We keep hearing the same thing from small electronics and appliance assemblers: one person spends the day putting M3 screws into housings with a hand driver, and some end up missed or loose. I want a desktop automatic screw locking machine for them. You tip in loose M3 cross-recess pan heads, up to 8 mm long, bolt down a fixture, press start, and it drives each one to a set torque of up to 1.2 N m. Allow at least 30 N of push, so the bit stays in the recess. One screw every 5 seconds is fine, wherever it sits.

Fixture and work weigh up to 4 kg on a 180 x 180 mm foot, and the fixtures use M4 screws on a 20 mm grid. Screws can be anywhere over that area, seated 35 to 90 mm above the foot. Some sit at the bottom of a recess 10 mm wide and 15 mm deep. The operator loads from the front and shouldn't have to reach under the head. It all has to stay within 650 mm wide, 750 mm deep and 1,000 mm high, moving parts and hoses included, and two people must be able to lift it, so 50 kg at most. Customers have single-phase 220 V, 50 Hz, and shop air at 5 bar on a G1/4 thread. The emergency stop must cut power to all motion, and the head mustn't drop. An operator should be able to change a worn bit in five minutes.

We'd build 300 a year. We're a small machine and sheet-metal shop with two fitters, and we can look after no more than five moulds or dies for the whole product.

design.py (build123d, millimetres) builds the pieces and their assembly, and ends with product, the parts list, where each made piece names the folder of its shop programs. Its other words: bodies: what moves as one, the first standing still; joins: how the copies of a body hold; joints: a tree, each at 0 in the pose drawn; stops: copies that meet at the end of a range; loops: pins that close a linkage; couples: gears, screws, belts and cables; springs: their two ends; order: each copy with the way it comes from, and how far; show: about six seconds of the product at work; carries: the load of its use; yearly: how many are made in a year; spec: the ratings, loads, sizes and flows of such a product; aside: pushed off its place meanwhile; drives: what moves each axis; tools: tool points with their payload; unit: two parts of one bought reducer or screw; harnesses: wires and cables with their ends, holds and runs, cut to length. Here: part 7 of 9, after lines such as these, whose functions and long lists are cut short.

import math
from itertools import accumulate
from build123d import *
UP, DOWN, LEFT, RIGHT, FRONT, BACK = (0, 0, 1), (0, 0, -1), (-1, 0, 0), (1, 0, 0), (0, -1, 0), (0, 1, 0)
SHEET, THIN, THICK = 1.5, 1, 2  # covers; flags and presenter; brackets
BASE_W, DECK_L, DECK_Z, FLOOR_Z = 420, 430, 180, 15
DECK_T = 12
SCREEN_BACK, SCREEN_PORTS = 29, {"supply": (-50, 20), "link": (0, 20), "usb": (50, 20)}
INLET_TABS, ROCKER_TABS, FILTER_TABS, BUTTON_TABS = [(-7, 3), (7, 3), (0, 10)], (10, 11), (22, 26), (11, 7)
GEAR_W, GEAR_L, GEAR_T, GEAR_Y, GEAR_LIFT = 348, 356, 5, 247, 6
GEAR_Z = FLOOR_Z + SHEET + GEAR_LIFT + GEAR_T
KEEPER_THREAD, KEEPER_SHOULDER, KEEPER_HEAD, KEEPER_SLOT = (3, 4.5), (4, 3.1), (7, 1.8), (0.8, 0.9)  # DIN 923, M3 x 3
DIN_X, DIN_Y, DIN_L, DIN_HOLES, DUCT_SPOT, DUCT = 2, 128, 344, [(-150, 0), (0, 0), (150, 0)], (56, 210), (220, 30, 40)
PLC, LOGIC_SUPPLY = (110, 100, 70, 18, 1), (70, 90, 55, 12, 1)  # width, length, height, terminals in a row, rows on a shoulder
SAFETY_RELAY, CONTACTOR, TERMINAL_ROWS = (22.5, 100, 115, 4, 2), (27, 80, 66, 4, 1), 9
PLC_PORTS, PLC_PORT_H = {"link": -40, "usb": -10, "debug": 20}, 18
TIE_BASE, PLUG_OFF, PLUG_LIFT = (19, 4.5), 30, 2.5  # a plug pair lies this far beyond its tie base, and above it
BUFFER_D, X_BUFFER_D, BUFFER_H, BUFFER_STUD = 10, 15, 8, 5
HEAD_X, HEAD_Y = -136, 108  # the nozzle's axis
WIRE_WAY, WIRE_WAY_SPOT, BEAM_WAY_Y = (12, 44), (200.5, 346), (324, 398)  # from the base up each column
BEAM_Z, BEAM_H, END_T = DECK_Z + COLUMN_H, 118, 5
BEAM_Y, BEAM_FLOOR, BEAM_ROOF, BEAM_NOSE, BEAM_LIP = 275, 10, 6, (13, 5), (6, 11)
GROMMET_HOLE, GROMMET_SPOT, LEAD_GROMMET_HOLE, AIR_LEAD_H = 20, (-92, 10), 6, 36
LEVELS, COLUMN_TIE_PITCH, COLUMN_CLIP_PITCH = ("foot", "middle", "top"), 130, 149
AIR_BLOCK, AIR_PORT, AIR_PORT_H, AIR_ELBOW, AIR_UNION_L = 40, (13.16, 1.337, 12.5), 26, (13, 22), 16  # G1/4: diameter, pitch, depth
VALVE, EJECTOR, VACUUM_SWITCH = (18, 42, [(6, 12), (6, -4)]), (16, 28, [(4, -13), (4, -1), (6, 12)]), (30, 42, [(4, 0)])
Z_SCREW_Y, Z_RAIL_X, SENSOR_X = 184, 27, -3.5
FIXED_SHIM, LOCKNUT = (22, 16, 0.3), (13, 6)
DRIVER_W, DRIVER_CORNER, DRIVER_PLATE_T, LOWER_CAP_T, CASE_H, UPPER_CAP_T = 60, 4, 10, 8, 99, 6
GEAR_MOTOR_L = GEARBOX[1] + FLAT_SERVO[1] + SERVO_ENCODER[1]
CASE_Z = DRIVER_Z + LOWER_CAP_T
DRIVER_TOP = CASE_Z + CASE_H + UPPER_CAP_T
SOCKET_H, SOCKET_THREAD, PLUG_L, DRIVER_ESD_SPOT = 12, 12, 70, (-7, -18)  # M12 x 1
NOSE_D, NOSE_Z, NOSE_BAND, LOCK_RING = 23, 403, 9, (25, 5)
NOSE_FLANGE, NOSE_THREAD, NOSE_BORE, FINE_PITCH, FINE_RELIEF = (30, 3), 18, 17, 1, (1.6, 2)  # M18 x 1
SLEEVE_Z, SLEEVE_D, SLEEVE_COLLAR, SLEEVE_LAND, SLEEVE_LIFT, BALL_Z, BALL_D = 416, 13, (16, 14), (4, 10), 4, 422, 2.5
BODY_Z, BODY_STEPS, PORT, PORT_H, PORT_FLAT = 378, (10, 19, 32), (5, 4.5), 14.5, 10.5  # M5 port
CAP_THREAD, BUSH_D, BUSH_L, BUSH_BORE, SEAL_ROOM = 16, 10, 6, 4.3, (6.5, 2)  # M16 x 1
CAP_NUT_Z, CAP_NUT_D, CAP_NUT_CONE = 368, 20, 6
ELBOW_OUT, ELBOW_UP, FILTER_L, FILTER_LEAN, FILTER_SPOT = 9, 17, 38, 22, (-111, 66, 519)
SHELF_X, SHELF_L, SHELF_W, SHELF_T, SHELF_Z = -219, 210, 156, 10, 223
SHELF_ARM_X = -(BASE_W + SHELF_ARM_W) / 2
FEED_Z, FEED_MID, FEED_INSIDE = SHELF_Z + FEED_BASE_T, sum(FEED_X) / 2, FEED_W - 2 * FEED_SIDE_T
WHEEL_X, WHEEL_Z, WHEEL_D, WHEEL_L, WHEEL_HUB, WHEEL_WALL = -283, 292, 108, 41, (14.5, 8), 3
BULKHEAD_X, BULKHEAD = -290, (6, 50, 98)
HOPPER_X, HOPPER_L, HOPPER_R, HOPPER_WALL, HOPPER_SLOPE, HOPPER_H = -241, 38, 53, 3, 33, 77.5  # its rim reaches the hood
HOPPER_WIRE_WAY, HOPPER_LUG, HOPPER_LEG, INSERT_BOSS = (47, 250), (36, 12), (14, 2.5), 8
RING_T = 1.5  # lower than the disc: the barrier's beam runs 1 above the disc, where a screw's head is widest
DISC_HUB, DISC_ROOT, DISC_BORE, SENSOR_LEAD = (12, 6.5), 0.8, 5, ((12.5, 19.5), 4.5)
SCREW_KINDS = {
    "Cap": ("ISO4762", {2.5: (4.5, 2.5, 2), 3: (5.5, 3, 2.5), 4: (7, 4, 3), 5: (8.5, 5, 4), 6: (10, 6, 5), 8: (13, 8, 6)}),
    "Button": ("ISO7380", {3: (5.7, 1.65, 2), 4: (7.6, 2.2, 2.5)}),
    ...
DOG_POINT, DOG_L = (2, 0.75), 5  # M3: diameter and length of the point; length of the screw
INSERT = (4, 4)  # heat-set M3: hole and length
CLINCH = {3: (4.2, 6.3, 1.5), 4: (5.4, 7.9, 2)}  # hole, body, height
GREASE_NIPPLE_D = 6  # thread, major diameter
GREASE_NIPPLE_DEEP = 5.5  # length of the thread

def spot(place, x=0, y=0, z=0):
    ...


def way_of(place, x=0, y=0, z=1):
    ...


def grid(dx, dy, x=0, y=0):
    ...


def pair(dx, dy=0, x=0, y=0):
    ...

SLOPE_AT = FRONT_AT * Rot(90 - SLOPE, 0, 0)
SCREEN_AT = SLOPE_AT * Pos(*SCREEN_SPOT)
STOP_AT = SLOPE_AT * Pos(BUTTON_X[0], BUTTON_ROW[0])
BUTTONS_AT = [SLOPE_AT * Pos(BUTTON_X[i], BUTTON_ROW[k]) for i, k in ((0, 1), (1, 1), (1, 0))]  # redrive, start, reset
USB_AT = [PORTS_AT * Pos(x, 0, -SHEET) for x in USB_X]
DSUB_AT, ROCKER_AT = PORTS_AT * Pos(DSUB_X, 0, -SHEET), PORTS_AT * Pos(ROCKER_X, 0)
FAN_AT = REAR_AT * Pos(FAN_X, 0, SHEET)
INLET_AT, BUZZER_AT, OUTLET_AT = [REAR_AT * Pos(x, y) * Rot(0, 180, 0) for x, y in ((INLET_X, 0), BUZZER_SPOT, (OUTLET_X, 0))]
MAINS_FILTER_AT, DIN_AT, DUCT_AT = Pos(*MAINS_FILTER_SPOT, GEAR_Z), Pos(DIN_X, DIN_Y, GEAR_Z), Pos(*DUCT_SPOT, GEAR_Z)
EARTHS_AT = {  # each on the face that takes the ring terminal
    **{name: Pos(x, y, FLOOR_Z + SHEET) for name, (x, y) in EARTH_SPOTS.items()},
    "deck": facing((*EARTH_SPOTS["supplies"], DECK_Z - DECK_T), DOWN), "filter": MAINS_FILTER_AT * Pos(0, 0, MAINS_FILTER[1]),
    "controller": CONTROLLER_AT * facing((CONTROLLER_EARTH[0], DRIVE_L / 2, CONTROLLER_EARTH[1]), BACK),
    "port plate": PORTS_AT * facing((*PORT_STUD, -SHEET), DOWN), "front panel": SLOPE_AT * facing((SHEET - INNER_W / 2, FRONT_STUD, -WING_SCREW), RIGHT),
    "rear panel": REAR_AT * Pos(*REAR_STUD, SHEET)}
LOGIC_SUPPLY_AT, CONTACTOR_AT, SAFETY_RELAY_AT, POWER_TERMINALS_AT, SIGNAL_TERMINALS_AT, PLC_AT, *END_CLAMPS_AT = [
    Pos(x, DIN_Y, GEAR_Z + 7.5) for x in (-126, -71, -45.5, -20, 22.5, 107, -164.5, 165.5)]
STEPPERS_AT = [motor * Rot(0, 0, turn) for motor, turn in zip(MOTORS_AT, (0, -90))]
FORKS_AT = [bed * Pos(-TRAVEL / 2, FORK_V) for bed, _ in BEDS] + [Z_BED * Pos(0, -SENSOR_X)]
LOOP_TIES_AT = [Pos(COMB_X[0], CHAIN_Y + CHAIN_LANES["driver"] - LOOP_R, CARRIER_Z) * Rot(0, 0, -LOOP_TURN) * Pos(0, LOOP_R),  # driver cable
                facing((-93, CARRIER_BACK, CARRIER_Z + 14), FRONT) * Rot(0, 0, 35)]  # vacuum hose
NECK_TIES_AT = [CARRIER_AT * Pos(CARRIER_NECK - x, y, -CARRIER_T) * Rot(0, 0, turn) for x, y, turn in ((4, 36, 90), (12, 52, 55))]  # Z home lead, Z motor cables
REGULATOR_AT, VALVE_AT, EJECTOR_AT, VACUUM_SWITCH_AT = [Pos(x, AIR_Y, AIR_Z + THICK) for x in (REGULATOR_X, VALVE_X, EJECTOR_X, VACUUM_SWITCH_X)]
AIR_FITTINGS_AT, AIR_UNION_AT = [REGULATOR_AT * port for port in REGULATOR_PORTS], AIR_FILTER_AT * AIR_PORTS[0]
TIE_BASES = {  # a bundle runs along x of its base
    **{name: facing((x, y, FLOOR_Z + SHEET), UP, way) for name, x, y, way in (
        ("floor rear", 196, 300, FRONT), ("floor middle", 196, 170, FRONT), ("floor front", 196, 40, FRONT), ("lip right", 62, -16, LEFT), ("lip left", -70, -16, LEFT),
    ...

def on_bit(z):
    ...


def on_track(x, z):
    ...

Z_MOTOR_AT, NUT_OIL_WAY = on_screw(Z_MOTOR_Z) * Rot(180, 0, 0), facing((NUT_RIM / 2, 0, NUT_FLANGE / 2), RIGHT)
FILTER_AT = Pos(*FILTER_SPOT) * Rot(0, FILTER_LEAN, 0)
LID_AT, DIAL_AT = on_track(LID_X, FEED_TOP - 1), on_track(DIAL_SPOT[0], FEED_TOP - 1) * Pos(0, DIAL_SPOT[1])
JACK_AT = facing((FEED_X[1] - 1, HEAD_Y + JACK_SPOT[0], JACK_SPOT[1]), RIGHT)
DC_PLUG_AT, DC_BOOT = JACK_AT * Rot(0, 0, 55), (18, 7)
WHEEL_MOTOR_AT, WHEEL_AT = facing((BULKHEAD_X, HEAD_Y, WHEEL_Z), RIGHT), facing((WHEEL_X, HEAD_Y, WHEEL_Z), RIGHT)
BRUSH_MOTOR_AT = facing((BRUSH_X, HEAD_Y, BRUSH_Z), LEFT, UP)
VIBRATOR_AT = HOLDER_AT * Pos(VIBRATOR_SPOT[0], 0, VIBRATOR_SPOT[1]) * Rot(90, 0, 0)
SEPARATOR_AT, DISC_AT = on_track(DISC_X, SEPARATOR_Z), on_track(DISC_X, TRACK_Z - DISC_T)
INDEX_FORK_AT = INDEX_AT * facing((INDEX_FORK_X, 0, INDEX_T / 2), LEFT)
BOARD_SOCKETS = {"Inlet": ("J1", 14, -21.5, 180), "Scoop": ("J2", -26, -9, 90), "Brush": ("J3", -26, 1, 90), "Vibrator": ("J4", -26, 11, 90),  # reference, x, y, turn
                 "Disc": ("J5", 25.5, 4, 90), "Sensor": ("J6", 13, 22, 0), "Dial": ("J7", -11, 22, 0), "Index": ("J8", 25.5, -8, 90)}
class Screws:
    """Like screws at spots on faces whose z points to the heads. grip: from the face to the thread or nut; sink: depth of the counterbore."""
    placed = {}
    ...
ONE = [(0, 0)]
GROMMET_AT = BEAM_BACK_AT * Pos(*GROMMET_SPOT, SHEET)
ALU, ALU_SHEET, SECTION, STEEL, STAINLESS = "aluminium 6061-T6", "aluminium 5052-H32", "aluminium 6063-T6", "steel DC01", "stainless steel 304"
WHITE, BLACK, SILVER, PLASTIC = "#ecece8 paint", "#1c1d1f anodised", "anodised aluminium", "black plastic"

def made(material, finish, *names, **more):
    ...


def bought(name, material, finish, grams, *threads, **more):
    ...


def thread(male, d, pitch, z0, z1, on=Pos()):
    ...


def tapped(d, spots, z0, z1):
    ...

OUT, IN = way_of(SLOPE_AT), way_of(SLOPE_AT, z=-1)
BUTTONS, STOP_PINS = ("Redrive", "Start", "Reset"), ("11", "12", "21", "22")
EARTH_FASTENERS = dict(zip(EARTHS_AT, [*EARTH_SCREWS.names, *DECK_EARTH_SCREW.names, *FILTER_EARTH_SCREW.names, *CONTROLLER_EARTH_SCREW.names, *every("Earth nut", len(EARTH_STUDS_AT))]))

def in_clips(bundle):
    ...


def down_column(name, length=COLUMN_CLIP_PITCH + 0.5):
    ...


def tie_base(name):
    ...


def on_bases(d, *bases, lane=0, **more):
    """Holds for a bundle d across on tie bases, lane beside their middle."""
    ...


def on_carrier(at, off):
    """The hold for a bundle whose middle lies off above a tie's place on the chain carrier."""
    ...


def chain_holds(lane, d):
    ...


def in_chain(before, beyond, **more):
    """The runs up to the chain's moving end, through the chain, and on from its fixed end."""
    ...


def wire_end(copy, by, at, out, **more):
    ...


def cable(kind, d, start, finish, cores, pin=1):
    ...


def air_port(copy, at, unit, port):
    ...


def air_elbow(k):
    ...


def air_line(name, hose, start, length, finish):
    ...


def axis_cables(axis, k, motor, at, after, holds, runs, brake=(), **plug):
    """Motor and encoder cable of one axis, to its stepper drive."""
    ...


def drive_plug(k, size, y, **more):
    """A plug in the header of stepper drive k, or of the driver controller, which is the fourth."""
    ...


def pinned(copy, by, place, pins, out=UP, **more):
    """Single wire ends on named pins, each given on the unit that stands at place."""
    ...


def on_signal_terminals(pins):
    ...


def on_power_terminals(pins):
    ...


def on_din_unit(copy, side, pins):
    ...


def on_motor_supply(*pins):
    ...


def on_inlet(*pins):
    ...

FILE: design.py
def on_filter(side):
    return pinned("Mains filter-1", "flag", MAINS_FILTER_AT, {pin: (*tab, 34) for pin, tab in zip("LN", pair(0, FILTER_TABS[1], side * FILTER_TABS[0] / 2))}, (side, 0, 0))


def on_rocker(side):
    return pinned("Power switch-1", "spade 6.3", ROCKER_AT, {pin: (*tab, -18) for pin, tab in zip("LN", pair(ROCKER_TABS[0], y=side * ROCKER_TABS[1] / 2))}, BACK)


def on_earth(name, out):
    return wire_end(EARTH_FASTENERS[name], "ring M4", spot(EARTHS_AT[name]), out, row=way_of(EARTHS_AT[name]))


def bond(name, after, start, finish, run, **more):
    """A protective conductor between two earth points, each given with the way its wire leaves."""
    return {"name": f"{name} bond", "after": after, "ends": {"a": on_earth(*start), "b": on_earth(*finish)}, "runs": [run], "wires": [["PE", "a.1", "b.1", EARTH_WIRE]], **more}


def inline(base, by, side, mates, off=PLUG_OFF, **more):
    """One half of a plug pair that hangs off beyond a tie base; its wires leave toward the base (side -1) or away from it (1)."""
    at = TIE_BASES[base]
    return {"by": by, "at": spot(at, off, 0, TIE_BASE[1] + PLUG_LIFT), "out": way_of(at, math.copysign(1, side * off), 0, 0), "row": way_of(at, 0, 1, 0), "mates": mates, **more}


def on_screen(port, by):
    return wire_end("Touch panel-1", by, spot(SCREEN_AT, *SCREEN_PORTS[port], -SCREEN_BACK), IN, row=list(RIGHT))


def plc_port(port, by, **more):
    return wire_end("PLC-1", by, spot(PLC_AT, PLC_PORTS[port], -PLC[1] / 2, PLC_PORT_H), FRONT, row=list(RIGHT), **more)


def home_sensor(k):
    fork = [*FORKS_AT, INDEX_FORK_AT][k]
    return wire_end(f"Home sensor-{k + 1}", "lead", spot(fork, 20, 0, 1.6), way_of(fork, 1, 0, 0))


def lead(kind, d, start, finish, *cores):
    return {"kind": kind, "d": d, "from": start, "to": finish, "cores": [list(core) for core in cores]}


def air_unit_lead(copy, at):
    return wire_end(copy, "lead", spot(at, 0, -20, AIR_LEAD_H), FRONT)


def bridge_lead(name, lane, unit, cores, runs, holds=None):
    """The lead of a unit on the bridge. From the beam on, these lie side by side down the left column and under the deck."""
    terminals = on_signal_terminals(" ".join(core[2] for core in cores["cores"]))
    x = terminals["at"][0]
    down = ["beam left", 125, [-186, 380 - lane, 578], [-DUCT_X, 378 - lane, BEAM_Z], *down_column("column", COLUMN_TIE_PITCH + 1), 122, [-DUCT_X, 359 - lane, DECK_Z], [-186, 358 - lane, 154],
            "deck corner", round(104 - 2 * lane), [-122, 335, 160], "deck left", round(137 + 2 * lane), [-92, 217 - lane, 158],
            "deck middle", round(134 + x / 2), [x + 2, 185, 154], [x, 148, 125], "terminals"]
    return {"name": f"{name} lead", "after": "Vacuum switch-1", "ends": {"unit": unit, "terminals": terminals}, "runs": [*runs, down], "cables": [cores],
            "holds": {**(holds or {}), **on_bases(3, "beam left", *[f"column {level}" for level in LEVELS], "deck corner", lane=lane), **on_bases(3, "deck left", "deck middle", lane=lane + 2)}}


def sensor_lead(net, way):
    return lead("3x0.14 robot cable", 3, "unit", "terminals", ("+24V", "1", f"{way}+", "brown", 0.03), ("0V", "3", f"{way}-", "blue", 0.03), (net, "2", f"{way}S", "black", 0.01))


def mains_lead(start, finish):
    return lead("2x0.75 cable", 5.6, start, finish, ("L", "L", "L", "brown", 1.6), ("N", "N", "N", "blue", 1.6))


def dressed(*via, **more):
    return {"via": list(via), "dressed": True, **more}


def ducted(*via, **more):
    return dressed(*via, **more, **{"in": "Wire duct-1"})


def breakouts(along, **spots):
    return {name: {"at": at, "along": list(along)} for name, at in spots.items()}


def pulse_wires(k, axis):
    """Pulse, direction and alarm of stepper drive k; the PLC's outputs sink, and the inputs' common is the enable."""
    return [["ENABLE", f"terminals.{k + 11}S", f"{axis}.1", "0.25 mm2 orange", 0.03], [f"{axis.upper()} PULSE", f"outputs.Y{k}", f"{axis}.2", "0.25 mm2 white", 0.01],
            [f"{axis.upper()} DIR", f"outputs.Y{k + 3}", f"{axis}.3", "0.25 mm2 grey", 0.01], [f"{axis.upper()} ALARM", f"inputs.X{k + 4}", f"{axis}.4", "0.25 mm2 violet", 0.01],
            ["0V", f"terminals.{k + 9}n", f"{axis}.5", "0.25 mm2 black", 0.01]]


def board_leads(name, unit, run, cores, size=26, board=None, **more):
    """The leads of one of the presenter's units, to its socket on the board."""
    socket = {"board": "Presenter board-1", "ref": BOARD_SOCKETS[name][0], "keyed": "housing colour", **(board or {})}
    return {"name": f"{name} leads", "after": "@presenter board", "ends": {"unit": unit, "board": socket}, "runs": [run],
            "wires": [[net, f"board.{k}", f"unit.{k}", f"AWG{size} {colour}", 0.5] for k, (net, colour) in enumerate(cores.items(), 1)], **more}


def taped(copy, at, along):
    return {"by": "tape", "on": copy, "at": at, "along": list(along)}


def on_floor(y):
    return {"floor": taped("Presenter base-1", spot(on_track(WHEEL_X + 15, FEED_Z + 1.2), y=y), RIGHT)}


AIR_HOSE, VACUUM_HOSE = {"kind": "PU hose 6x4", "d": 6}, {"kind": "clear PU hose 4x2.5", "d": 4, "colour": "white"}
PHASES = [("A+", "black", 2.8), ("A-", "green", 2.8), ("B+", "red", 2.8), ("B-", "blue", 2.8)]
ENCODER = [("+5V", "red", 0.1), ("0V", "white", 0.1), ("EA+", "black", 0.02), ("EA-", "blue", 0.02), ("EB+", "yellow", 0.02), ("EB-", "green", 0.02)]
DRIVER_CABLE_D = 6.8  # bends over 7.5 diameters in the chain
DRIVER_POWER = [("U", "brown", 3.4), ("V", "orange", 3.4), ("W", "grey", 3.4), ("PE", "green-yellow", 0)]
DRIVER_SIGNALS = [("+5V", "red", 0.1), ("0V", "white", 0.1), ("DATA+", "yellow", 0.02), ("DATA-", "green", 0.02), ("SCREENS", "black", 0)]
PAST_HOPPER = [spot(on_track(HOPPER_X + HOPPER_L, HOPPER_WIRE_WAY[1] + z), y=HOPPER_WIRE_WAY[0]) for z in (-2, 2)]
DUCT_X, DUCT_Y, POWER_Z, SIGNAL_Z, LINK_Z = WIRE_WAY_SPOT[0], DUCT_SPOT[1], GEAR_Z + 11, GEAR_Z + 28, GEAR_Z + 35
DIN_UNITS = {  # place, sizes, and the terminals of the front and the rear shoulder; - is a free one
    "PLC-1": (PLC_AT, PLC, ("24V 0V X0 X1 X2 X3 X4 X5 X6 X7 X10 X11 X12 X13 X14 X15 X16 X17", "COM Y0 Y1 Y2 Y3 Y4 Y5 Y6 Y7 Y10 Y11 Y12 Y13 - - A B SG")),
    "Logic supply-1": (LOGIC_SUPPLY_AT, LOGIC_SUPPLY, ("- - - - - - - - -V +V", "- L - N")),
    "Stop relay-1": (SAFETY_RELAY_AT, SAFETY_RELAY, ("S11 S12 S21 S22 S34 14 24 44", "A1 13 23 33 A2 43 34")),
    "Contactor-1": (CONTACTOR_AT, CONTACTOR, ("A1 A2 21 22", "1 3 2 4"))}
EARTH_WIRE = "1.5 mm2 green-yellow"
REAR_WIRES = [  # net, signal terminal, pin on the rear panel, colour, amps
    ("+24V", "4+", "buzzer.1", "red", 0.02), ("BUZZER", "4S", "buzzer.2", "white", 0.02), ("PRESENTER 24V", "5S", "outlet.1", "orange", 0.6),
    ("HOLD", "8S", "outlet.2", "white", 0.01), ("0V", "5-", "outlet.3", "black", 0.6), ("READY", "6S", "outlet.4", "violet", 0.01)]

# Supplies
#   220 V, 1.6 A: mains inlet with fuse T4A, mains filter, two-pole power switch, logic supply, contactor, motor supply; 0.75, sheathed or sleeved throughout.
#   Earth, 1.5: the inlet goes to a screw of its own on the tray. From further screws on the tray, bonds go to the motor supply, the deck,
#     the mains filter, the port plate, the front panel and the rear panel. Each ring terminal lies on bare metal under a toothed washer.
#     The bit's earth goes on from the filter to the driver controller, and by a core of the driver cable to the motor's frame, which is screwed to
#     bare faces of the caps, the case and the nose; the spindle has it through its bearings and its key.
#   48 V, 7.3 A: motor supply, power terminals (1.5), three stepper drives and the driver controller (1.0). The supply's soft start charges the drives;
#     the controller's brake chopper takes what the motors give back, above 53 V.
#   24 V, 3.8 A, of which 2.4 are used: logic supply, signal terminals (0.75), then PLC, touch panel, buzzer, valve, sensors and the stop relay with its loads.
#     Both outputs are safety extra-low voltage, not earthed, and shut down on overload or a short circuit.
#   Air, 5 bar: air filter, regulator, air valve, ejector; its vacuum goes to the vacuum switch and through the line filter to the nozzle.
# Emergency stop
#   The button's contacts 11-12 and 21-22 are the stop relay's two channels. The relay closes only when Reset is pressed and let go with the contactor's
#     mirror contact 21-22 shut, so neither a released button nor a welded contactor starts anything.
#   Its contacts: 13-14 the contactor's coil, 23-24 the presenter and the fan, 33-34 the enable of all four drives and the Z brake's 24 V, 43-44 input X12.
# Loads and inputs
#   Y motor: stepper drive 1, inside the base. X motor: stepper drive 2, up the right column. Z motor: stepper drive 3, right column and chain.
#     Each has a motor cable 4 x 0.5 and a screened encoder cable 6 x 0.14. Pulses Y0 to Y2, directions Y3 to Y5, alarms X4 to X6: control loom.
#   Z brake, 24 V 0.25 A: fed to pins 6 and 7 of stepper drive 3, whose brake output switches it; two more cores in the motor cable; it closes without current.
#   Driver motor: driver controller, hybrid cable whose phases and encoder pairs have a screen each, left column and chain. Run Y6, reverse Y7, good X7, bad X10:
#     control loom. Torque, speed and angle are set on the touch panel for each screw, and read back, over the PLC's RS-485: driver link.
#   Home sensors, 3 x 0.14: Y on X0, through the deck; X on X1, left column; Z on X2, chain and left column.
#   Vacuum switch on X3 and air valve on Y10: their own leads, left column. Buzzer on Y11: rear loom. Fan: fan feed.
#   Redrive X13, start X14, reset X15: panel loom and button loom.
#   Touch panel: 24 V by the panel loom, RS-422 link to the PLC. Front ports: USB of the PLC, USB of the touch panel, RS-232 of the PLC.
#   Presenter, lead 4 x 0.25: 24 V, screw ready on X11, and hold on Y12, which keeps the disc still while the nozzle is down.
#     Its board drives scoop motor, brush motor, vibrator and disc motor, and reads the screw sensor, the disc's index sensor and the dial.
# Both panels are wired on the bench and part from the machine at plugs; their looms and bonds let them come 100 forward or back before these are pulled.
# Each way of the signal terminals has plus, minus and a through signal: +, - and S at the rear; p, n and s at the front. Two wires in one terminal share a twin ferrule.
HARNESSES = [
    {"name": "Mains inlet lead", "after": "@controls", "ends": {"inlet": on_inlet("L", "N"), "filter": on_filter(-1)},
     "runs": [["filter", 148, [-72, 378, 66], [-94, 350, 78], [-100, 360, 106], "inlet"]], "cables": [mains_lead("inlet", "filter")]},
    {"name": "Mains to the switch", "after": "@ports", "ends": {"filter": on_filter(1), "switch": on_rocker(1)},
     "holds": on_bases(5.6, "plate", "floor rear", "floor middle", "floor front"),
     "runs": [["filter", 124, "plate", 146, [172, 366, 35], "floor rear", 130.5, "floor middle", 130.5, "floor front", 100, "switch"]], "cables": [mains_lead("filter", "switch")]},
    {"name": "Mains to the supplies", "after": "@ports",
     "ends": {"switch": on_rocker(-1), "logic": on_din_unit("Logic supply-1", 1, "L N"), "line": on_din_unit("Contactor-1", 1, "1 3")},
     "holds": on_bases(5.6, "lip right", "lip left", "floor corner", "wall front") | on_bases(5.6, "deck mains", after="@deck"),
     "runs": [["switch", 115, [135, -18, 24], "lip right", 140, "lip left", 105, "floor corner", 112, [-194, 34, 36], "wall front", 106, [-199, 72, 145], "deck mains", 126, [-156, 154, 138], "logic"],
              dressed("logic", 102, [-146, 162, 94], [-78, 160, 98], "line", cover="sleeve")],
     "wires": [["L", "logic.L", "line.1", "0.75 mm2 brown", 1.3], ["N", "logic.N", "line.3", "0.75 mm2 blue", 1.3]], "cables": [mains_lead("switch", "logic")]},
    {"name": "Mains to the motor supply", "after": "@controls",
     "ends": {"load": on_din_unit("Contactor-1", 1, "2 4"), "motor": on_motor_supply("L", "N", "PE"), "stud": on_earth("supplies", FRONT)},
     "runs": [dressed("load", 188, [-64, 160, 114], [-82, 180, 114], [-141, 180, 114], [-141, 180, 51], "motor", cover="sleeve"),
              dressed("motor", 128, [-142, 178, 50], [-186, 178, 54], spot(EARTHS_AT["supplies"], 0, -36, 3.5), "stud")],
     "wires": [["L MOTION", "load.2", "motor.L", "0.75 mm2 brown", 1.3], ["N MOTION", "load.4", "motor.N", "0.75 mm2 blue", 1.3], ["PE", "motor.PE", "stud.1", EARTH_WIRE]]},
    {"name": "Earth lead", "after": "@controls", "ends": {"inlet": on_inlet("PE"), "tray": on_earth("mains", BACK)}, "holds": on_bases(3, "wall"),
     "runs": [["tray", 82, [-194, 360, 35], "wall", 210, [-190, 330, 118], [-150, 305, 112], [-110, 335, 112], [-102, 372, 116], "inlet"]], "wires": [["PE", "inlet.PE", "tray.1", EARTH_WIRE]]},
    bond("Deck", "@deck", ("supplies", BACK), ("deck", BACK), dressed("a", 172, spot(EARTHS_AT["supplies"], 0, 29, 5), spot(EARTHS_AT["deck"], 0, -29, 5), "b")),
    bond("Filter", "@controls", ("rear right", LEFT), ("filter", BACK), ["a", 114, [172, 410, 34], "plate rear", 130, [10, 416, 50], "b"], holds=on_bases(3, "plate rear")),
    bond("Controller", "@controls", ("filter", FRONT), ("controller", DOWN), dressed("a", 56, [-22, 364, 57.5], [-18, 354, 78], "b")),
    bond("Port plate", "Duct lid-1", ("front right", LEFT), ("port plate", LEFT), ["a", 58, [168, -56, 28], "b"]),
    bond("Front panel", "Duct lid-1", ("front left", BACK), ("front panel", IN), ["a", 200, [-196, -8, 30], [-190, 18, 70], [-190, 28, 115], [-197, 8, 122], [-202, 0, 90], "b"]),
    bond("Rear panel", "@controls", ("rear left", RIGHT), ("rear panel", LEFT), ["a", 190, [-176, 418, 45], [-168, 408, 90], [-180, 410, 118], [-192, 416, 92], "b"]),
    {"name": "48 V feed", "after": "@controls", "ends": {"supply": on_motor_supply("-V", "+V"), "terminals": on_power_terminals("1+ 1-")},
     "runs": [dressed("supply", 197, [-98, 180, 51], [-94, 184, 102], [-29, 184, 102], [-30, 130, 102], "terminals")],
     "wires": [["+48V MOTION", "supply.+V", "terminals.1+", "1.5 mm2 orange", 7.3], ["48V RETURN", "supply.-V", "terminals.1-", "1.5 mm2 black", 7.3]]},

    {"name": "48 V loom", "after": "@controls",
     "ends": {"terminals": on_power_terminals("2+ 2- 3+ 3- 4+ 4- 5+ 5-"), **{name: drive_plug(k, "5.08 2", -11) for k, name in enumerate(("y", "x", "z", "driver"))}},
     "holds": breakouts(RIGHT, **{name: [x, DUCT_Y, POWER_Z] for name, x in zip("abc", (-10, 28, 68))}),
     "runs": [dressed("terminals", 162, [-17, 129, 102], [-19, 180, 96], [-24, 184, POWER_Z], [-24, DUCT_Y, POWER_Z], "a"), ducted("a", 38, "b", 40, "c"),
              dressed("a", 203, [-4, 216, POWER_Z], [-4, 232, POWER_Z], [-20, 240, 70], [-20, 240, 150], [-8, 287, 156], "driver"),
              dressed("b", 193, [36, 214, POWER_Z], [36, 236, POWER_Z], [42, 240, 138], [54, 287, 144], "y"),
              dressed("c", 194, [76, 214, POWER_Z], [76, 236, POWER_Z], [88, 240, 138], [102, 287, 144], "x"),
              dressed("c", 253, [136, DUCT_Y, POWER_Z], [136, 236, POWER_Z], [138, 240, 138], [150, 287, 144], "z")],
     "wires": [[net, f"terminals.{k}{row}", f"{name}.{pin}", f"1.0 mm2 {colour}", amps] for k, (name, amps) in enumerate((("driver", 2.1), ("y", 1.7), ("x", 1.7), ("z", 1.7)), 2)
               for net, row, pin, colour in (("+48V MOTION", "+", 1, "orange"), ("48V RETURN", "-", 2, "black"))]},
    {"name": "24 V feed", "after": "@controls", "ends": {"supply": on_din_unit("Logic supply-1", -1, "-V +V"), "terminals": on_signal_terminals("1p 1n")},
     "runs": [dressed("supply", 181, [-108, 92, 92], [-100, 70, 92], [-12, 70, 92], [-5, 109, 96], "terminals", cover="twisted")],
     "wires": [["+24V", "supply.+V", "terminals.1p", "0.75 mm2 red", 2.4], ["0V", "supply.-V", "terminals.1n", "0.75 mm2 black", 2.4]]},
    {"name": "Control loom", "after": "@controls",
     "ends": {"terminals": on_signal_terminals("1s 2s 3s 4s 6s 7s 8s 9s 12s 13s 11S 12S 13S 7p 7n 8n 9n 10n 11n 12n 13n"),
              "inputs": on_din_unit("PLC-1", -1, "24V 0V X0 X1 X2 X3 X4 X5 X6 X7 X10 X11"), "outputs": on_din_unit("PLC-1", 1, "COM Y0 Y1 Y2 Y3 Y4 Y5 Y6 Y7 Y10 Y11 Y12"),
              **{name: drive_plug(k, f"3.81 {ways}", -31) for k, (name, ways) in enumerate((("y", 5), ("x", 5), ("z", 7), ("driver", 6)))}},
     "holds": {**breakouts(BACK, front=[44, 112, 102], a=[36, DUCT_Y - 4, SIGNAL_Z]), **breakouts(RIGHT, **{name: [x, DUCT_Y, SIGNAL_Z] for name, x in zip("bcd", (54, 76, 94))})},
     "runs": [dressed("terminals", 42, [28, 112, 100], "front"), dressed("inputs", 81, [87, 88, 102], [46, 88, 102], "front"), dressed("front", 125, [44, 172, 98], [36, 182, SIGNAL_Z], "a", cover="ties"),
              ducted("a", 19, "b", 22, "c", 18, "d"), dressed("outputs", 98, [87, 170, 102], [78, 187, 98], [76, 188, SIGNAL_Z], "c"),
              dressed("a", 195, [26, 212, SIGNAL_Z], [-4, 212, SIGNAL_Z], [-4, 236, SIGNAL_Z], [-3, 240, 150], [-3, 266, 152], "driver", cover="twisted"),
              dressed("b", 144, [56, 236, SIGNAL_Z], [57, 240, 136], [57, 266, 138], "y", cover="twisted"),
              dressed("d", 144, [96, 236, SIGNAL_Z], [105, 240, 136], [105, 266, 138], "x", cover="twisted"),
              dressed("d", 204, [156, DUCT_Y, SIGNAL_Z], [156, 236, SIGNAL_Z], [153, 240, 136], [153, 266, 138], "z", cover="twisted")],
     "wires": [["+24V", "terminals.7p", "inputs.24V", "0.5 mm2 red", 0.5], ["0V", "terminals.7n", "inputs.0V", "0.5 mm2 black", 0.5], ["0V", "terminals.8n", "outputs.COM", "0.5 mm2 black", 0.2],
               *[wire for k, axis in enumerate("yxz") for wire in pulse_wires(k, axis)],
               ["ENABLE", "terminals.12s", "driver.1", "0.25 mm2 orange", 0.03], ["0V", "terminals.12n", "driver.6", "0.25 mm2 black", 0.02],
               ["ENABLE", "terminals.13s", "z.6", "0.25 mm2 orange", 0.25], ["0V", "terminals.13n", "z.7", "0.25 mm2 black", 0.25],  # the Z brake's 24 V
               *[[net, start, finish, "0.25 mm2 white", 0.1] for net, start, finish in (
                   ("RUN", "outputs.Y6", "driver.2"), ("REVERSE", "outputs.Y7", "driver.3"), ("VALVE", "outputs.Y10", "terminals.1s"), ("BUZZER", "outputs.Y11", "terminals.4s"),
                   ("HOLD", "outputs.Y12", "terminals.8s"))],
               *[[net, start, finish, "0.25 mm2 violet", 0.01] for net, start, finish in (
                   ("Y HOME", "inputs.X0", "terminals.7s"), ("X HOME", "inputs.X1", "terminals.3s"), ("Z HOME", "inputs.X2", "terminals.9s"), ("VACUUM", "inputs.X3", "terminals.2s"),
                   ("GOOD", "inputs.X7", "driver.4"), ("BAD", "inputs.X10", "driver.5"), ("READY", "inputs.X11", "terminals.6s"))]]},
    {"name": "Driver link", "after": "@controls", "ends": {"plc": on_din_unit("PLC-1", 1, "A B SG"), "driver": drive_plug(3, "3.81 3", 38)},
     "holds": breakouts(LEFT, a=[140, DUCT_Y - 6, LINK_Z], b=[30, DUCT_Y - 6, LINK_Z]),  # twisted from end to end, and sleeved outside the duct
     "runs": [dressed("plc", 97, [153, 169, 100], [156, 187, 98], [156, 188, LINK_Z], [156, DUCT_Y - 6, LINK_Z], "a", cover="sleeve"), ducted("a", 110, "b", cover="twisted"),
              dressed("b", 262, [16, DUCT_Y - 6, LINK_Z], [16, 238, LINK_Z], [16, 240, 122], [16, 336, 122], [16, 336, 154], [-3, 336, 154], "driver", cover="sleeve")],
     "wires": [[f"RS-485 {pin}", f"plc.{pin}", f"driver.{k}", f"0.25 mm2 {colour}", 0.05] for k, (pin, colour) in enumerate((("A", "yellow"), ("B", "green"), ("SG", "grey")), 1)]},
    {"name": "Panel loom", "after": "Duct lid-1",
     "ends": {"terminals": on_signal_terminals("2p 2n 3p 3n 4p 4n 5p 5n 6p 6n 5s 10s 11s"), "coil": on_din_unit("Contactor-1", -1, "A1 A2 21 22"),
              "channels": on_din_unit("Stop relay-1", -1, "S11 S12 S21 S22 S34 14 24 44"), "feeds": on_din_unit("Stop relay-1", 1, "A1 13 23 33 A2 43 34"),
              "inputs": on_din_unit("PLC-1", -1, "X12 X13 X14 X15"), "screen": on_screen("supply", "pluggable 5.08 3"),
              "plug": inline("button plug", "Micro-Fit 2x5", 1, "Button loom.plug")},
     "holds": {**breakouts(FRONT, left=[0, 72, 112]), **breakouts(RIGHT, right=[110, 72, 116], rear=[-20, 70, 116], relay=[-38, 70, 116], contactor=[-60, 70, 114])},
     "runs": [dressed("terminals", 69, [10, 106, 106], "left"), dressed("left", 21, "rear", 18, "relay", 22, "contactor"),
              dressed("rear", 138, [-27, 84, 118], [-27, 168, 132], [-45, 168, 132], "feeds", cover="ties"), dressed("relay", 58, [-45, 70, 134], [-45, 88, 134], "channels"),
              dressed("contactor", 53, [-70, 94, 106], "coil"), ["contactor", 200, [-95, 70, 135], [-130, 66, 135], [-138, 55, 90], "screen"],
              dressed("left", 110, "right", cover="ties"), dressed("inputs", 55, [137, 86, 104], "right"),
              {"via": ["right", 240, [126, 60, 98], [110, 48, 66], [70, 14, 56], [46, -22, 58], [42, -46, 72], "plug"], "cover": "braid"}],
     "wires": [["+24V", "terminals.2p", "screen.1", "0.5 mm2 red", 0.35], ["0V", "terminals.2n", "screen.2", "0.5 mm2 black", 0.35],
               *[["+24V", f"terminals.{way}p", f"feeds.{pin}", "0.5 mm2 red", amps] for way, pin, amps in ((3, "A1", 0.1), (4, 13, 0.1), (5, 23, 0.7), (6, 33, 0.37))],
               *[["0V", f"terminals.{way}n", finish, "0.25 mm2 black", amps] for way, finish, amps in ((3, "feeds.A2", 0.1), (4, "plug.1", 0.03), (5, "feeds.43", 0.01), (6, "coil.A2", 0.1))],
               *[[f"STOP S{pin}", f"channels.S{pin}", f"plug.{k}", "0.25 mm2 yellow", 0.05] for k, pin in enumerate(STOP_PINS, 2)],
               ["RESET LOOP", "plug.6", "coil.21", "0.25 mm2 yellow", 0.05], ["STOP S34", "coil.22", "channels.S34", "0.25 mm2 yellow", 0.05],
               *[[net, start, finish, "0.5 mm2 orange", amps] for net, start, finish, amps in (
                   ("COIL", "channels.14", "coil.A1", 0.1), ("PRESENTER 24V", "channels.24", "terminals.5s", 0.6), ("PRESENTER 24V", "channels.24", "terminals.10s", 0.1), ("ENABLE", "feeds.34", "terminals.11s", 0.37))],
               ["MOTION ON", "channels.44", "inputs.X12", "0.25 mm2 violet", 0.01],
               *[[name.upper(), f"plug.{k + 7}", f"inputs.X{k + 13}", "0.25 mm2 violet", 0.01] for k, name in enumerate(BUTTONS)]]},
    {"name": "Button loom", "after": "Button nut-1",
     "ends": {"plug": inline("button plug", "Micro-Fit 2x5", -1, "Panel loom.plug"),
              "stop": pinned("Stop contacts-1", "ferrule", STOP_AT, {pin: (x, y, -SHEET - 45) for pin, (x, y) in zip(STOP_PINS, grid(10, 26))}, IN),
              **{name.lower(): pinned(f"Button body-{k + 1}", "solder", BUTTONS_AT[k], {pin: (x, y, -37) for pin, (x, y) in zip(pins.split(), grid(*BUTTON_TABS))}, IN)
                 for k, (name, pins) in enumerate(zip(BUTTONS, ("13 14", "13 14", "13 14 23 24")))}},
     "holds": {**on_bases(5, "button plug"), **breakouts(RIGHT, keys=spot(SLOPE_AT, 72, 100, -82))},
     "runs": [["plug", 22, "button plug"], dressed("button plug", 137, spot(SLOPE_AT, 42, 135, -8.5), spot(SLOPE_AT, 42, 135, -50), spot(SLOPE_AT, 42, 100, -82), "keys", cover="ties"),
              ["keys", 75, spot(SLOPE_AT, 86, 74, -86), "stop"], ["keys", 65, spot(SLOPE_AT, 88, 114, -70), "redrive"],
              ["keys", 105, spot(SLOPE_AT, 130, 114, -74), "start"], ["keys", 120, spot(SLOPE_AT, 132, 76, -78), "reset"]],
     "wires": [*[["0V", start, finish, "0.25 mm2 black", 0.03] for start, finish in (("plug.1", "redrive.13"), ("redrive.13", "start.13"), ("start.13", "reset.13"))],
               *[[f"STOP S{pin}", f"plug.{k}", f"stop.{pin}", "0.25 mm2 yellow", 0.05] for k, pin in enumerate(STOP_PINS, 2)],
               ["STOP S12", "stop.12", "reset.23", "0.25 mm2 yellow", 0.05], ["RESET LOOP", "reset.24", "plug.6", "0.25 mm2 yellow", 0.05],
               *[[name.upper(), f"{name.lower()}.14", f"plug.{k + 7}", "0.25 mm2 violet", 0.01] for k, name in enumerate(BUTTONS)]]},
    {"name": "Panel link", "after": "Duct lid-1", "ends": {"plc": plc_port("link", "RJ45", keyed="boot colour"), "screen": on_screen("link", "D-sub 9")},
     "holds": on_bases(4.4, "floor data", lane=-2.2), "runs": [["plc", 92, [52, 26, 42], "floor data", 145, [-45, 42, 34], [-76, 56, 66], "screen"]],
     "cables": [{"kind": "RS-422 data cable", "d": 4.4, "from": "plc", "to": "screen", "amps": 0.05}]},
    {"name": "PLC USB lead", "after": "Duct lid-1", "ends": {"port": wire_end("USB socket-1", "mould", spot(USB_AT[0], z=-30), BACK), "plc": plc_port("usb", "USB-B")},
     "runs": [["port", 125, [68, 5, 40], "plc"]], "cables": [{"kind": "USB cable", "d": 4, "from": "port", "to": "plc", "amps": 0.1}]},
    {"name": "Screen USB lead", "after": "Duct lid-1", "ends": {"port": wire_end("USB socket-2", "mould", spot(USB_AT[1], z=-30), BACK), "screen": on_screen("usb", "USB-A")},
     "holds": on_bases(4, "floor data", lane=2.2), "runs": [["port", 122, [74, -10, 36], [40, 20, 26], "floor data", 135, [-42, 28, 38], [-40, 52, 68], "screen"]],
     "cables": [{"kind": "USB cable", "d": 4, "from": "port", "to": "screen", "amps": 0.5}]},
    {"name": "Debug lead", "after": "Duct lid-1", "ends": {"port": wire_end("Debug socket-1", "mould", spot(DSUB_AT, z=-12), BACK), "plc": plc_port("debug", "RJ45", keyed="boot colour")},
     "runs": [["port", 125, [123, -2, 40], "plc"]], "cables": [{"kind": "RS-232 data cable", "d": 4.4, "from": "port", "to": "plc", "amps": 0.05}]},
    {"name": "Y home lead", "after": "@deck", "ends": {"unit": home_sensor(0), "terminals": on_signal_terminals("7+ 7- 7S")},
     "runs": [["unit", 134, [5.5, 101, 170], [10, 112, 146], [21, 138, 118], "terminals"]], "cables": [sensor_lead("Y HOME", 7)]},
    bridge_lead("Valve", 4.5, air_unit_lead("Air valve-1", VALVE_AT), lead("2x0.14 cable", 3, "unit", "terminals", ("+24V", "1", "1+", "red", 0.1), ("VALVE", "2", "1S", "black", 0.1)),
                [["unit", 150, [-50, 414, 592], [-80, 380, 578], "beam left"]]),
    bridge_lead("Vacuum switch", 1.5, air_unit_lead("Vacuum switch-1", VACUUM_SWITCH_AT), sensor_lead("VACUUM", 2), [["unit", 95, [-130, 416, 592], [-120, 388, 578], "beam left"]]),
    bridge_lead("X home", -1.5, home_sensor(1), sensor_lead("X HOME", 3), [["unit", 150, [-122, 285, 608], [-120, 330, 584], [-126, 372, 572], "beam left"]]),
    bridge_lead("Z home", -4.5, home_sensor(2), sensor_lead("Z HOME", 9),
                in_chain(["unit", 50, "z plate", 146, [HEAD_X + SENSOR_X, 220, 675], [-127, 217, 708], [-123, 228, 725], [-124, 248, 752], "neck", 129, [-108, 298, 775], [-98, 328, 786], [-116, 351, 786]],
                         [148, [106, 358, 660], [114, 374, 590], "beam right", 131, "beam middle", 119, "beam left"]),
                {"neck": on_carrier(NECK_TIES_AT[0], -1.5), **chain_holds("home", 3),
                 **on_bases(3, "z plate", after=tie_base("z plate")), **on_bases(3, "beam middle"), **on_bases(3, "beam right", lane=2)}),
    {"name": "Rear loom", "after": "Vacuum switch-1",
     "ends": {"plug": inline("buzzer plug", "Micro-Fit 2x3", 1, "Rear panel leads.plug"), "terminals": on_signal_terminals(" ".join(wire[1] for wire in REAR_WIRES))},
     "holds": on_bases(4, "deck left", "deck middle", lane=-6),
     "runs": [{"via": ["plug", 245, [-80, 395, 115], [-55, 378, 100], [-48, 355, 130], [-68, 335, 155], [-100, 308, 160], "deck left",
                       131, [-87, 222, 158], "deck middle", 150, [17, 190, 156], [15, 148, 126], "terminals"], "cover": "sleeve"}],
     "wires": [[net, f"terminals.{way}", f"plug.{k}", f"0.25 mm2 {colour}", amps] for k, (net, way, _, colour, amps) in enumerate(REAR_WIRES, 1)]},
    {"name": "Rear panel leads", "after": "Buzzer nut-1",
     "ends": {"buzzer": wire_end("Buzzer-1", "solder", spot(BUZZER_AT, z=-30), FRONT), "outlet": wire_end("DC socket-1", "solder", spot(OUTLET_AT, z=-14), FRONT, pitch=1.8),
              "plug": inline("buzzer plug", "Micro-Fit 2x3", -1, "Rear loom.plug")},
     "holds": {**on_bases(4, "buzzer plug"), **breakouts(FRONT, fork=[-165, 398, 140])},
     "runs": [["plug", 22, "buzzer plug", 43, [-160, 416, 140], "fork"], ["fork", 140, [-150, 378, 146], [-75, 376, 148], "buzzer"], ["fork", 75, [-160, 380, 120], "outlet"]],
     "wires": [[net, f"plug.{k}", finish, f"0.25 mm2 {colour}", amps] for k, (net, _, finish, colour, amps) in enumerate(REAR_WIRES, 1)]},
    {"name": "Fan feed", "after": "Vacuum switch-1", "ends": {"plug": inline("deck right", "JST SM 2", -1, "Fan lead.plug", -PLUG_OFF), "terminals": on_signal_terminals("10S 10-")},
     "holds": on_bases(3, "deck right", "deck front"),
     "runs": [["plug", 18.1, "deck right", 142, [138, 250, 160], "deck front", 143, [55, 165, 150], [36, 150, 124], "terminals"]],
     "cables": [lead("2x0.14 cable", 3, "plug", "terminals", ("PRESENTER 24V", "1", "10S", "red", 0.1), ("0V", "2", "10-", "black", 0.1))]},
    {"name": "Fan lead", "after": "Buzzer nut-1",
     "ends": {"fan": wire_end("Fan frame-1", "lead", spot(FAN_AT, 28, 36, 25), FRONT), "plug": inline("deck right", "JST SM 2", 1, "Fan feed.plug", -PLUG_OFF, after="@rear panel")},
     "runs": [["fan", 130, [135, 380, 132], [112, 372, 140], [118, 394, 156], [142, 392, 160], "plug"]],
     "cables": [cable("2x0.14 cable", 3, "fan", "plug", [("PRESENTER 24V", "red", 0.1), ("0V", "black", 0.1)])]},
    {"name": "Driver cable", "after": "Chain comb-1",
     "ends": {"driver": wire_end("Driver socket-1", "M17 9", spot(on_bit(DRIVER_TOP + SOCKET_H + PLUG_L)), UP, drawn="Driver plug-1"),
              "controller": drive_plug(3, "3.81 9", 13, exit=list(LEFT))},
     "holds": {"loop": on_carrier(LOOP_TIES_AT[0], DRIVER_CABLE_D / 2), **chain_holds("driver", DRIVER_CABLE_D), **in_clips("driver")},
     "runs": in_chain(["driver", 408, [-142, 104, 745], [-137, 112, 786], [-124, 134, 815], [-95, 200, 842], [-76, 270, 822], "loop", 49.6, [-114, 358, 786]],
                      [143, [133, 360, 638], "driver right", 114, "driver centre", 115, "driver left", 121, [-188, 336, 585], *down_column("driver"),
                       128, [-DUCT_X, 336, DECK_Z], [-184, 334, 148], "driver deck", 134, "controller"]),
     "cables": [cable("4x0.14 + 4x0.34 hybrid robot cable, pairs and phases screened apart", DRIVER_CABLE_D, "controller", "driver",
                      [*[(net, f"{colour} 0.34 mm2", amps) for net, colour, amps in DRIVER_POWER], *DRIVER_SIGNALS])]},
    {"name": "Driver motor leads", "after": "Driver case-1",
     "ends": {"motor": wire_end("Driver motor-1", "lead", spot(on_bit(CASE_Z + GEAR_MOTOR_L), -14, 0, 2.5), FRONT, pitch=0.5),
              "socket": wire_end("Driver socket-1", "solder", spot(on_bit(CASE_Z + CASE_H - 3.8)), BACK, pitch=0.8)},
     "runs": [["motor", 90, *[spot(on_bit(CASE_Z + 93), x, y) for x, y in ((0, -20), (21, 0), (12, 19))], "socket"]],
     "wires": [[net, f"socket.{k}", f"motor.{k}", f"AWG{24 if k <= len(DRIVER_POWER) else 30} PTFE {colour}", amps]
               for k, (net, colour, amps) in enumerate(DRIVER_POWER + DRIVER_SIGNALS, 1)]},
    axis_cables("Y", 0, "Axis motor-1", STEPPERS_AT[0], "@deck", {}, [["motor", 148, [76, 378, 138], [64, 335, 153], "drive"]]),
    axis_cables("X", 1, "Axis motor-2", STEPPERS_AT[1], "Chain comb-1", in_clips("X"),
                [["motor", 110, [110, 358, 614], "X beam", 145, [186, 378, 588], [DUCT_X - 1, 368, BEAM_Z], *down_column("X"), 150, [DUCT_X, 334, DECK_Z - DECK_T], [172, 324, 143], [130, 318, 150], "drive"]]),
    axis_cables("Z", 2, "Z motor-1", Z_MOTOR_AT, "Chain comb-1", {"neck": on_carrier(NECK_TIES_AT[1], -5.3), **chain_holds("Z", 10.4), **in_clips("Z")},
                in_chain(["motor", 91, "neck", 105, [-110, 302, 769], [-102, 318, 781], [-106, 340, 789], [-124, 350, 789]],
                         [84, [122, 352, 668], "Z beam", 149, [190, 368, 645], [DUCT_X - 1, 386, BEAM_Z + BEAM_FLOOR], *down_column("Z"), 148, [DUCT_X - 1, 354, DECK_Z], [192, 332, 132], "drive"],
                         cover="braid"),
                [("BRAKE+", "brown", 0.25), ("BRAKE-", "white", 0.25)], exit=list(RIGHT)),
    {"name": "Vacuum hose", "after": "Vacuum switch-1",  # its loop is tied at both ends, but not to the driver cable between them, so both bow a little wider
     "ends": {"filter": wire_end("Line filter-1", "fitting", spot(FILTER_AT, z=FILTER_L), way_of(FILTER_AT)), "ejector": air_port("Ejector-1", EJECTOR_AT, EJECTOR, 0)},
     "holds": {"plug": {"tie": "Driver plug-1", "at": spot(on_bit(DRIVER_TOP + 58), y=-8.5), "along": [-0.72, 0, 0.69]}, "loop": on_carrier(LOOP_TIES_AT[1], 2), **chain_holds("hose", 4),
               **on_bases(4, "beam right", lane=-2), **on_bases(4, "beam rear")},
     "runs": in_chain(["filter", 120, [-98, 78, 600], "plug", 532, [-178, 94, 699], [-188, 96, 730], [-165, 104, 776], [-124, 122, 816], [-78, 215, 856], [-52, 300, 862], [-60, 365, 830],
                               "loop", 50, [-114, 378, 785]],
                      [148, [108, 374, 658], [114, 380, 588], "beam right", 112, "beam rear", 150, [-70, 390, 598], [-92, 408, 621], spot(GROMMET_AT), "ejector"]),
     "cables": [{**VACUUM_HOSE, "from": "ejector", "to": "filter"}]},
    air_line("Filter hose", AIR_HOSE, wire_end("Air union-1", "fitting", spot(AIR_UNION_AT, z=AIR_UNION_L), LEFT), 62, air_elbow(1)),
    air_line("Supply hose", AIR_HOSE, air_elbow(0), 95, air_port("Air valve-1", VALVE_AT, VALVE, 0)),
    air_line("Ejector hose", AIR_HOSE, air_port("Air valve-1", VALVE_AT, VALVE, 1), 100, air_port("Ejector-1", EJECTOR_AT, EJECTOR, 2)),
    air_line("Switch hose", VACUUM_HOSE, air_port("Ejector-1", EJECTOR_AT, EJECTOR, 1), 70, air_port("Vacuum switch-1", VACUUM_SWITCH_AT, VACUUM_SWITCH, 0)),
    {"name": "Presenter lead",
     "ends": {"outlet": wire_end("DC socket-1", "M8 4", spot(OUTLET_AT, z=1.5), BACK),
              "presenter": wire_end("DC socket-2", "M8 4", spot(DC_PLUG_AT, 0, -DC_BOOT[0], DC_BOOT[1]), way_of(DC_PLUG_AT, 0, -1, 0), drawn="DC plug-1")},
     "holds": {"arm": {"tie": "Shelf arm-1", "at": [SHELF_ARM_X, 222, SHELF_Z - SHELF_T + 2], "along": [-0.6, 0.8, 0]}, **on_bases(4, "shelf arm", "rear panel")},
     "runs": [["presenter", 150, [-109, 182, 223], [-128, 198, 221], [-196, 208, 219], "arm", 146, [SHELF_ARM_X - 14, 310, 218], "shelf arm", 148, [SHELF_ARM_X - 12, 425, 200], [-200, 442, 180],
               "rear panel", 140, [-194, 458, 108], [-174, 496, 102], "outlet"]],
     "cables": [cable("4x0.25 cable", 4, "outlet", "presenter", [("+24V", "brown", 0.6), ("HOLD", "white", 0.01), ("0V", "blue", 0.6), ("READY", "black", 0.01)])]},
    board_leads("Inlet", wire_end("DC socket-2", "solder", spot(JACK_AT, z=-14), LEFT, pitch=1.8), ["unit", 110, [-165, 138, 236], [-182, 134, 240], [-168, 128, 252], [-151, 136, 247], "board"],
                {"+24V": "brown", "HOLD": "white", "GND": "blue", "READY": "black"}, 24),
    board_leads("Scoop", wire_end("Scoop motor-1", "solder", spot(WHEEL_MOTOR_AT, 12.2, 58, -12.5), BACK),
                ["unit", 150, [-302, 145, 320], "floor", 110, PAST_HOPPER[0], [-194, 138, 252], "board"], {"VM": "red", "SCOOP": "black"}, holds=on_floor(46)),
    board_leads("Brush", wire_end("Brush motor-1", "solder", spot(BRUSH_MOTOR_AT, 0, 6, -24), BACK), ["unit", 85, [-198.5, 128, 312], [-196, 132, 285], "board"], {"+12V": "red", "BRUSH": "black"}),
    board_leads("Vibrator", wire_end("Vibrator-1", "lead", spot(VIBRATOR_AT, z=-10), BACK), ["unit", 38, "board"], {"+12V": "red", "VIBRATOR": "blue"}, 28),
    board_leads("Disc", wire_end("Disc motor-1", "lead", spot(SEPARATOR_AT, -9, 14, -28), BACK), ["unit", 45, [-156, 137, 268], "board"], {net: colour for net, colour, _ in PHASES}),
    board_leads("Sensor", wire_end("Screw sensor-1", "lead", spot(DISC_AT, *SENSOR_LEAD[0], RING_T), DOWN, pitch=0.8), ["unit", 60, spot(SEPARATOR_AT, *SENSOR_LEAD[0], -3), [-142, 140, 276], "board"],
                {"VM": "brown", "SENSOR": "black", "GND": "blue"}, 28, {"fitted_in_place": True}),
    board_leads("Index", home_sensor(3), ["unit", 32, "board"], {"VM": "brown", "INDEX": "black", "GND": "blue"}, 28),
    board_leads("Dial", wire_end("Potentiometer-1", "solder", spot(DIAL_AT, 0, 6, -7), BACK),
                ["unit", 140, [-296, 145, 350], [-310, 130, 325], [-302, 158, 305], "wall", 72, [-294, 162, 245], "floor", 145, PAST_HOPPER[1], [-186, 134, 262], [-176, 138, 284], "board"],
                {"+5V": "red", "DIAL": "yellow", "GND": "black"}, 28,
                holds={**on_floor(51), "wall": taped("Presenter rear side-1", spot(on_track(BULKHEAD_X - 8, 285), y=FEED_INSIDE / 2 - 1), DOWN)}),
]

product = {
    "name": "Benchtop screw driving robot",
    "yearly": 300,
    "pieces": {
        **made(STEEL, WHITE, "Tray", "Front panel", "Port plate", "Rear panel", "Y cover", "Beam cover", "Beam back", "Air shelf", "Z cover"),
        **made(ALU_SHEET, WHITE, "Left column cover", "Right column cover", "Chain carrier"),
        **made(ALU, WHITE, "Deck", "Left beam end", "Right beam end", "Z cap"),
        **made(ALU, SILVER, "Post", "Saddle", "Table bearer", "Y end block", "Left column", "Right column", "Cover pillar", "X carriage", "X arm", "Z motor plate",
               "Fixed bearing block", "Free bearing block", "Z slide", "Driver plate", "Presenter tie", "Bulkhead", "Leaf foot", "Rail holder", "Rail spacer",
               "Separator post", "Separator block", "Brush hub"),
        **made(ALU, BLACK, "Table", "Z plate", "Head plate", "Spring bar", "Float plate", "Driver lower cap", "Driver upper cap", "Shelf arm", "Shelf spacer", "Shelf",
               "Shelf clamp", "Presenter base", "Index wheel"),
        **made(SECTION, SILVER, "Beam"),
        **made(SECTION, "#78be20 paint", "Driver case"),
        **made(ALU_SHEET, "aluminium", "Gear plate", "Supply strap"),
        **made(STAINLESS, "stainless steel", "Belt pad", "Flag", "Bearing cap", "Presenter hood", "Presenter apron", "Front feed rail", "Rear feed rail", "Head guard", "Separator ring",
               "Index bracket"),
        **made("stainless steel 303", "stainless steel", "Nozzle", "Bearing sleeve", "Spindle spacer"),
        **made("stainless steel 303", "stainless steel", "Nose", threads=[thread(False, NOSE_THREAD, 1, 0, NOSE_BAND)]),
        **made("stainless steel 303", "stainless steel", "Cap nut", threads=[thread(False, CAP_THREAD, 1, BODY_Z + BODY_STEPS[0] - CAP_NUT_Z, CAP_NUT_CONE + 2.5)]),
        **made(ALU, SILVER, "Vacuum body", threads=[thread(True, NOSE_THREAD, 1, BODY_STEPS[2], BODY_STEPS[1] + FINE_RELIEF[1]), thread(True, CAP_THREAD, 1, 0, BODY_STEPS[0] - FINE_RELIEF[1])]),
        **made("brass C360", "brass", "Lock ring", threads=[thread(False, NOSE_THREAD, 1, 0, LOCK_RING[1])]),
        **made("alloy steel 42CrMo4", "blackened steel", "Spindle", "Chuck sleeve", "Belt clamp"),
        **made("stainless steel 420", "stainless steel", "Separator disc"),
        **made("spring steel", "spring steel", "Float spring", "Chuck spring", "Nozzle spring"),
        **made("stainless spring steel 301", "stainless steel", "Leaf spring"),
        **made("acetal (POM)", "white plastic", "Guide bush"),
        **made("acetal (POM)", PLASTIC, "Presenter front side", "Presenter rear side"),
        **made("acrylic", "clear", "Hopper lid"),
        **made("ABS", "grey plastic", "Scoop wheel", "Hopper"),
        **made("FR4", "green plastic", "Presenter board"),
        **made(STEEL, WHITE, "Side hatch"),
        **made(STAINLESS, "stainless steel", "Nose cover"),
        **made("acetal (POM)", PLASTIC, "Hopper partition"),
        **made(ALU, SILVER, "Apron bar"),

        **{name: {"bought": f"{SCREW_KINDS[name.split()[0]][0]} {name.split()[-1]}"} for name in Screws.placed if "screw" in name},
        "Dog screw M3x5": bought("set screw with dog point ISO 4028, M3 x 5", "steel", "blackened steel", 0.2, thread(True, 3, 0.5, 0, DOG_POINT[1] - DOG_L)),
        "Sunk screw M3x12": {"bought": "ISO10642 M3x12", "finish": "blackened steel"},
        "Cap screw M4x20": {"bought": "ISO4762 M4x20", "finish": "nickel"},
        "Cap screw M4x25": {"bought": "ISO4762 M4x25", "finish": "blackened steel"},
        "Cap screw M3x6": {"bought": "ISO4762 M3x6", "finish": "blackened steel"},
        **{f"Clinch nut M{d}": {"bought": f"CLINCH M{d}"} for d in CLINCH},
        **{f"Bearing {size} {part}": {"bought": f"BEARING {size}"} for size in (608, 688, 6800) for part in ("inner", "outer")},
        "Insert M3": {"bought": f"INSERT M3x{INSERT[1]}"},
        "Idler washer": {"bought": "ISO7089 M5"},
        "Idler nut": bought("low self-locking nut with nylon insert DIN 985, M5 x 5", "steel", "zinc steel", 1.2, *tapped(5, ONE, 0, 5)),
        "Earth washer": bought("toothed lock washer DIN 6797 A 4.3", "spring steel", "zinc steel", 0.1),
        "Earth stud": {"bought": "STUD M4x10"},
        "Earth nut": {"bought": "ISO4032 M4"},
        "Grease nipple": bought("grease nipple M6, DIN 71412 A, straight", "zinc steel", "zinc steel", 3.1, thread(True, GREASE_NIPPLE_D, 1, -GREASE_NIPPLE_DEEP, 0)),
        "Dowel": {"bought": "ISO2338 5x16"},
        "Rail pin": {"bought": "ISO2338 3x8"},
        "Locknut": bought("ball screw bearing locknut M8 x 1, 13 x 6, with brass-padded set screw", "steel", "blackened steel", 4.4, thread(False, 8, 1, 0, LOCKNUT[1])),
        "Bearing shim": bought("shim ring 16 x 22 x 0.3, steel, DIN 988", "steel", "bright steel", 0.4),
        "Chuck ball": {"bought": f"BALL {BALL_D}"},
        "Bit seal": {"bought": "ORING 3.8x1.5"},
        "Spindle circlip": bought("external circlip DIN 471 10 x 1", "spring steel", "black steel", 0.3, flexible=True),
        "Chuck circlip": bought("external circlip DIN 471 8 x 0.8", "spring steel", "black steel", 0.2, flexible=True),
        "Bush ring": bought("round wire snap ring DIN 7993 B10, in a bore 10, wire 0.8", "spring steel", "spring steel", 0.11, flexible=True),
        "Guide bolt": bought("shoulder screw 5 x 40, M4", "steel", "black steel", 9, thread(True, 4, 0.7, 0, -8)),
        "Drive keeper": bought("slotted pan head screw with shoulder DIN 923, M3 x 3", "steel", "zinc steel", 1, thread(True, KEEPER_THREAD[0], 0.5, 0, -KEEPER_THREAD[1])),
        "Gear plate spacer": bought(f"spacer sleeve 8 x 4.3 x {GEAR_LIFT}", "aluminium", "aluminium", 0.6),
        "Board spacer": bought("spacer sleeve 6 x 3.2 x 4", "PA6", "white plastic", 0.1),
        "Board washer": {"bought": "ISO7089 M3"},
        "Foot": bought("rubber foot 30 x 15 with stud M8 x 20", "rubber", "black rubber", 28, thread(True, 8, 1.25, 0, -20)),
        "Buffer": bought("polyurethane buffer 10 x 8 with stud M4 x 5", "rubber PU", "black rubber", 2, thread(True, 4, 0.7, 0, -BUFFER_STUD)),
        "X buffer": bought("polyurethane buffer 15 x 8 with stud M4 x 5", "rubber PU", "black rubber", 4, thread(True, 4, 0.7, 0, -BUFFER_STUD)),
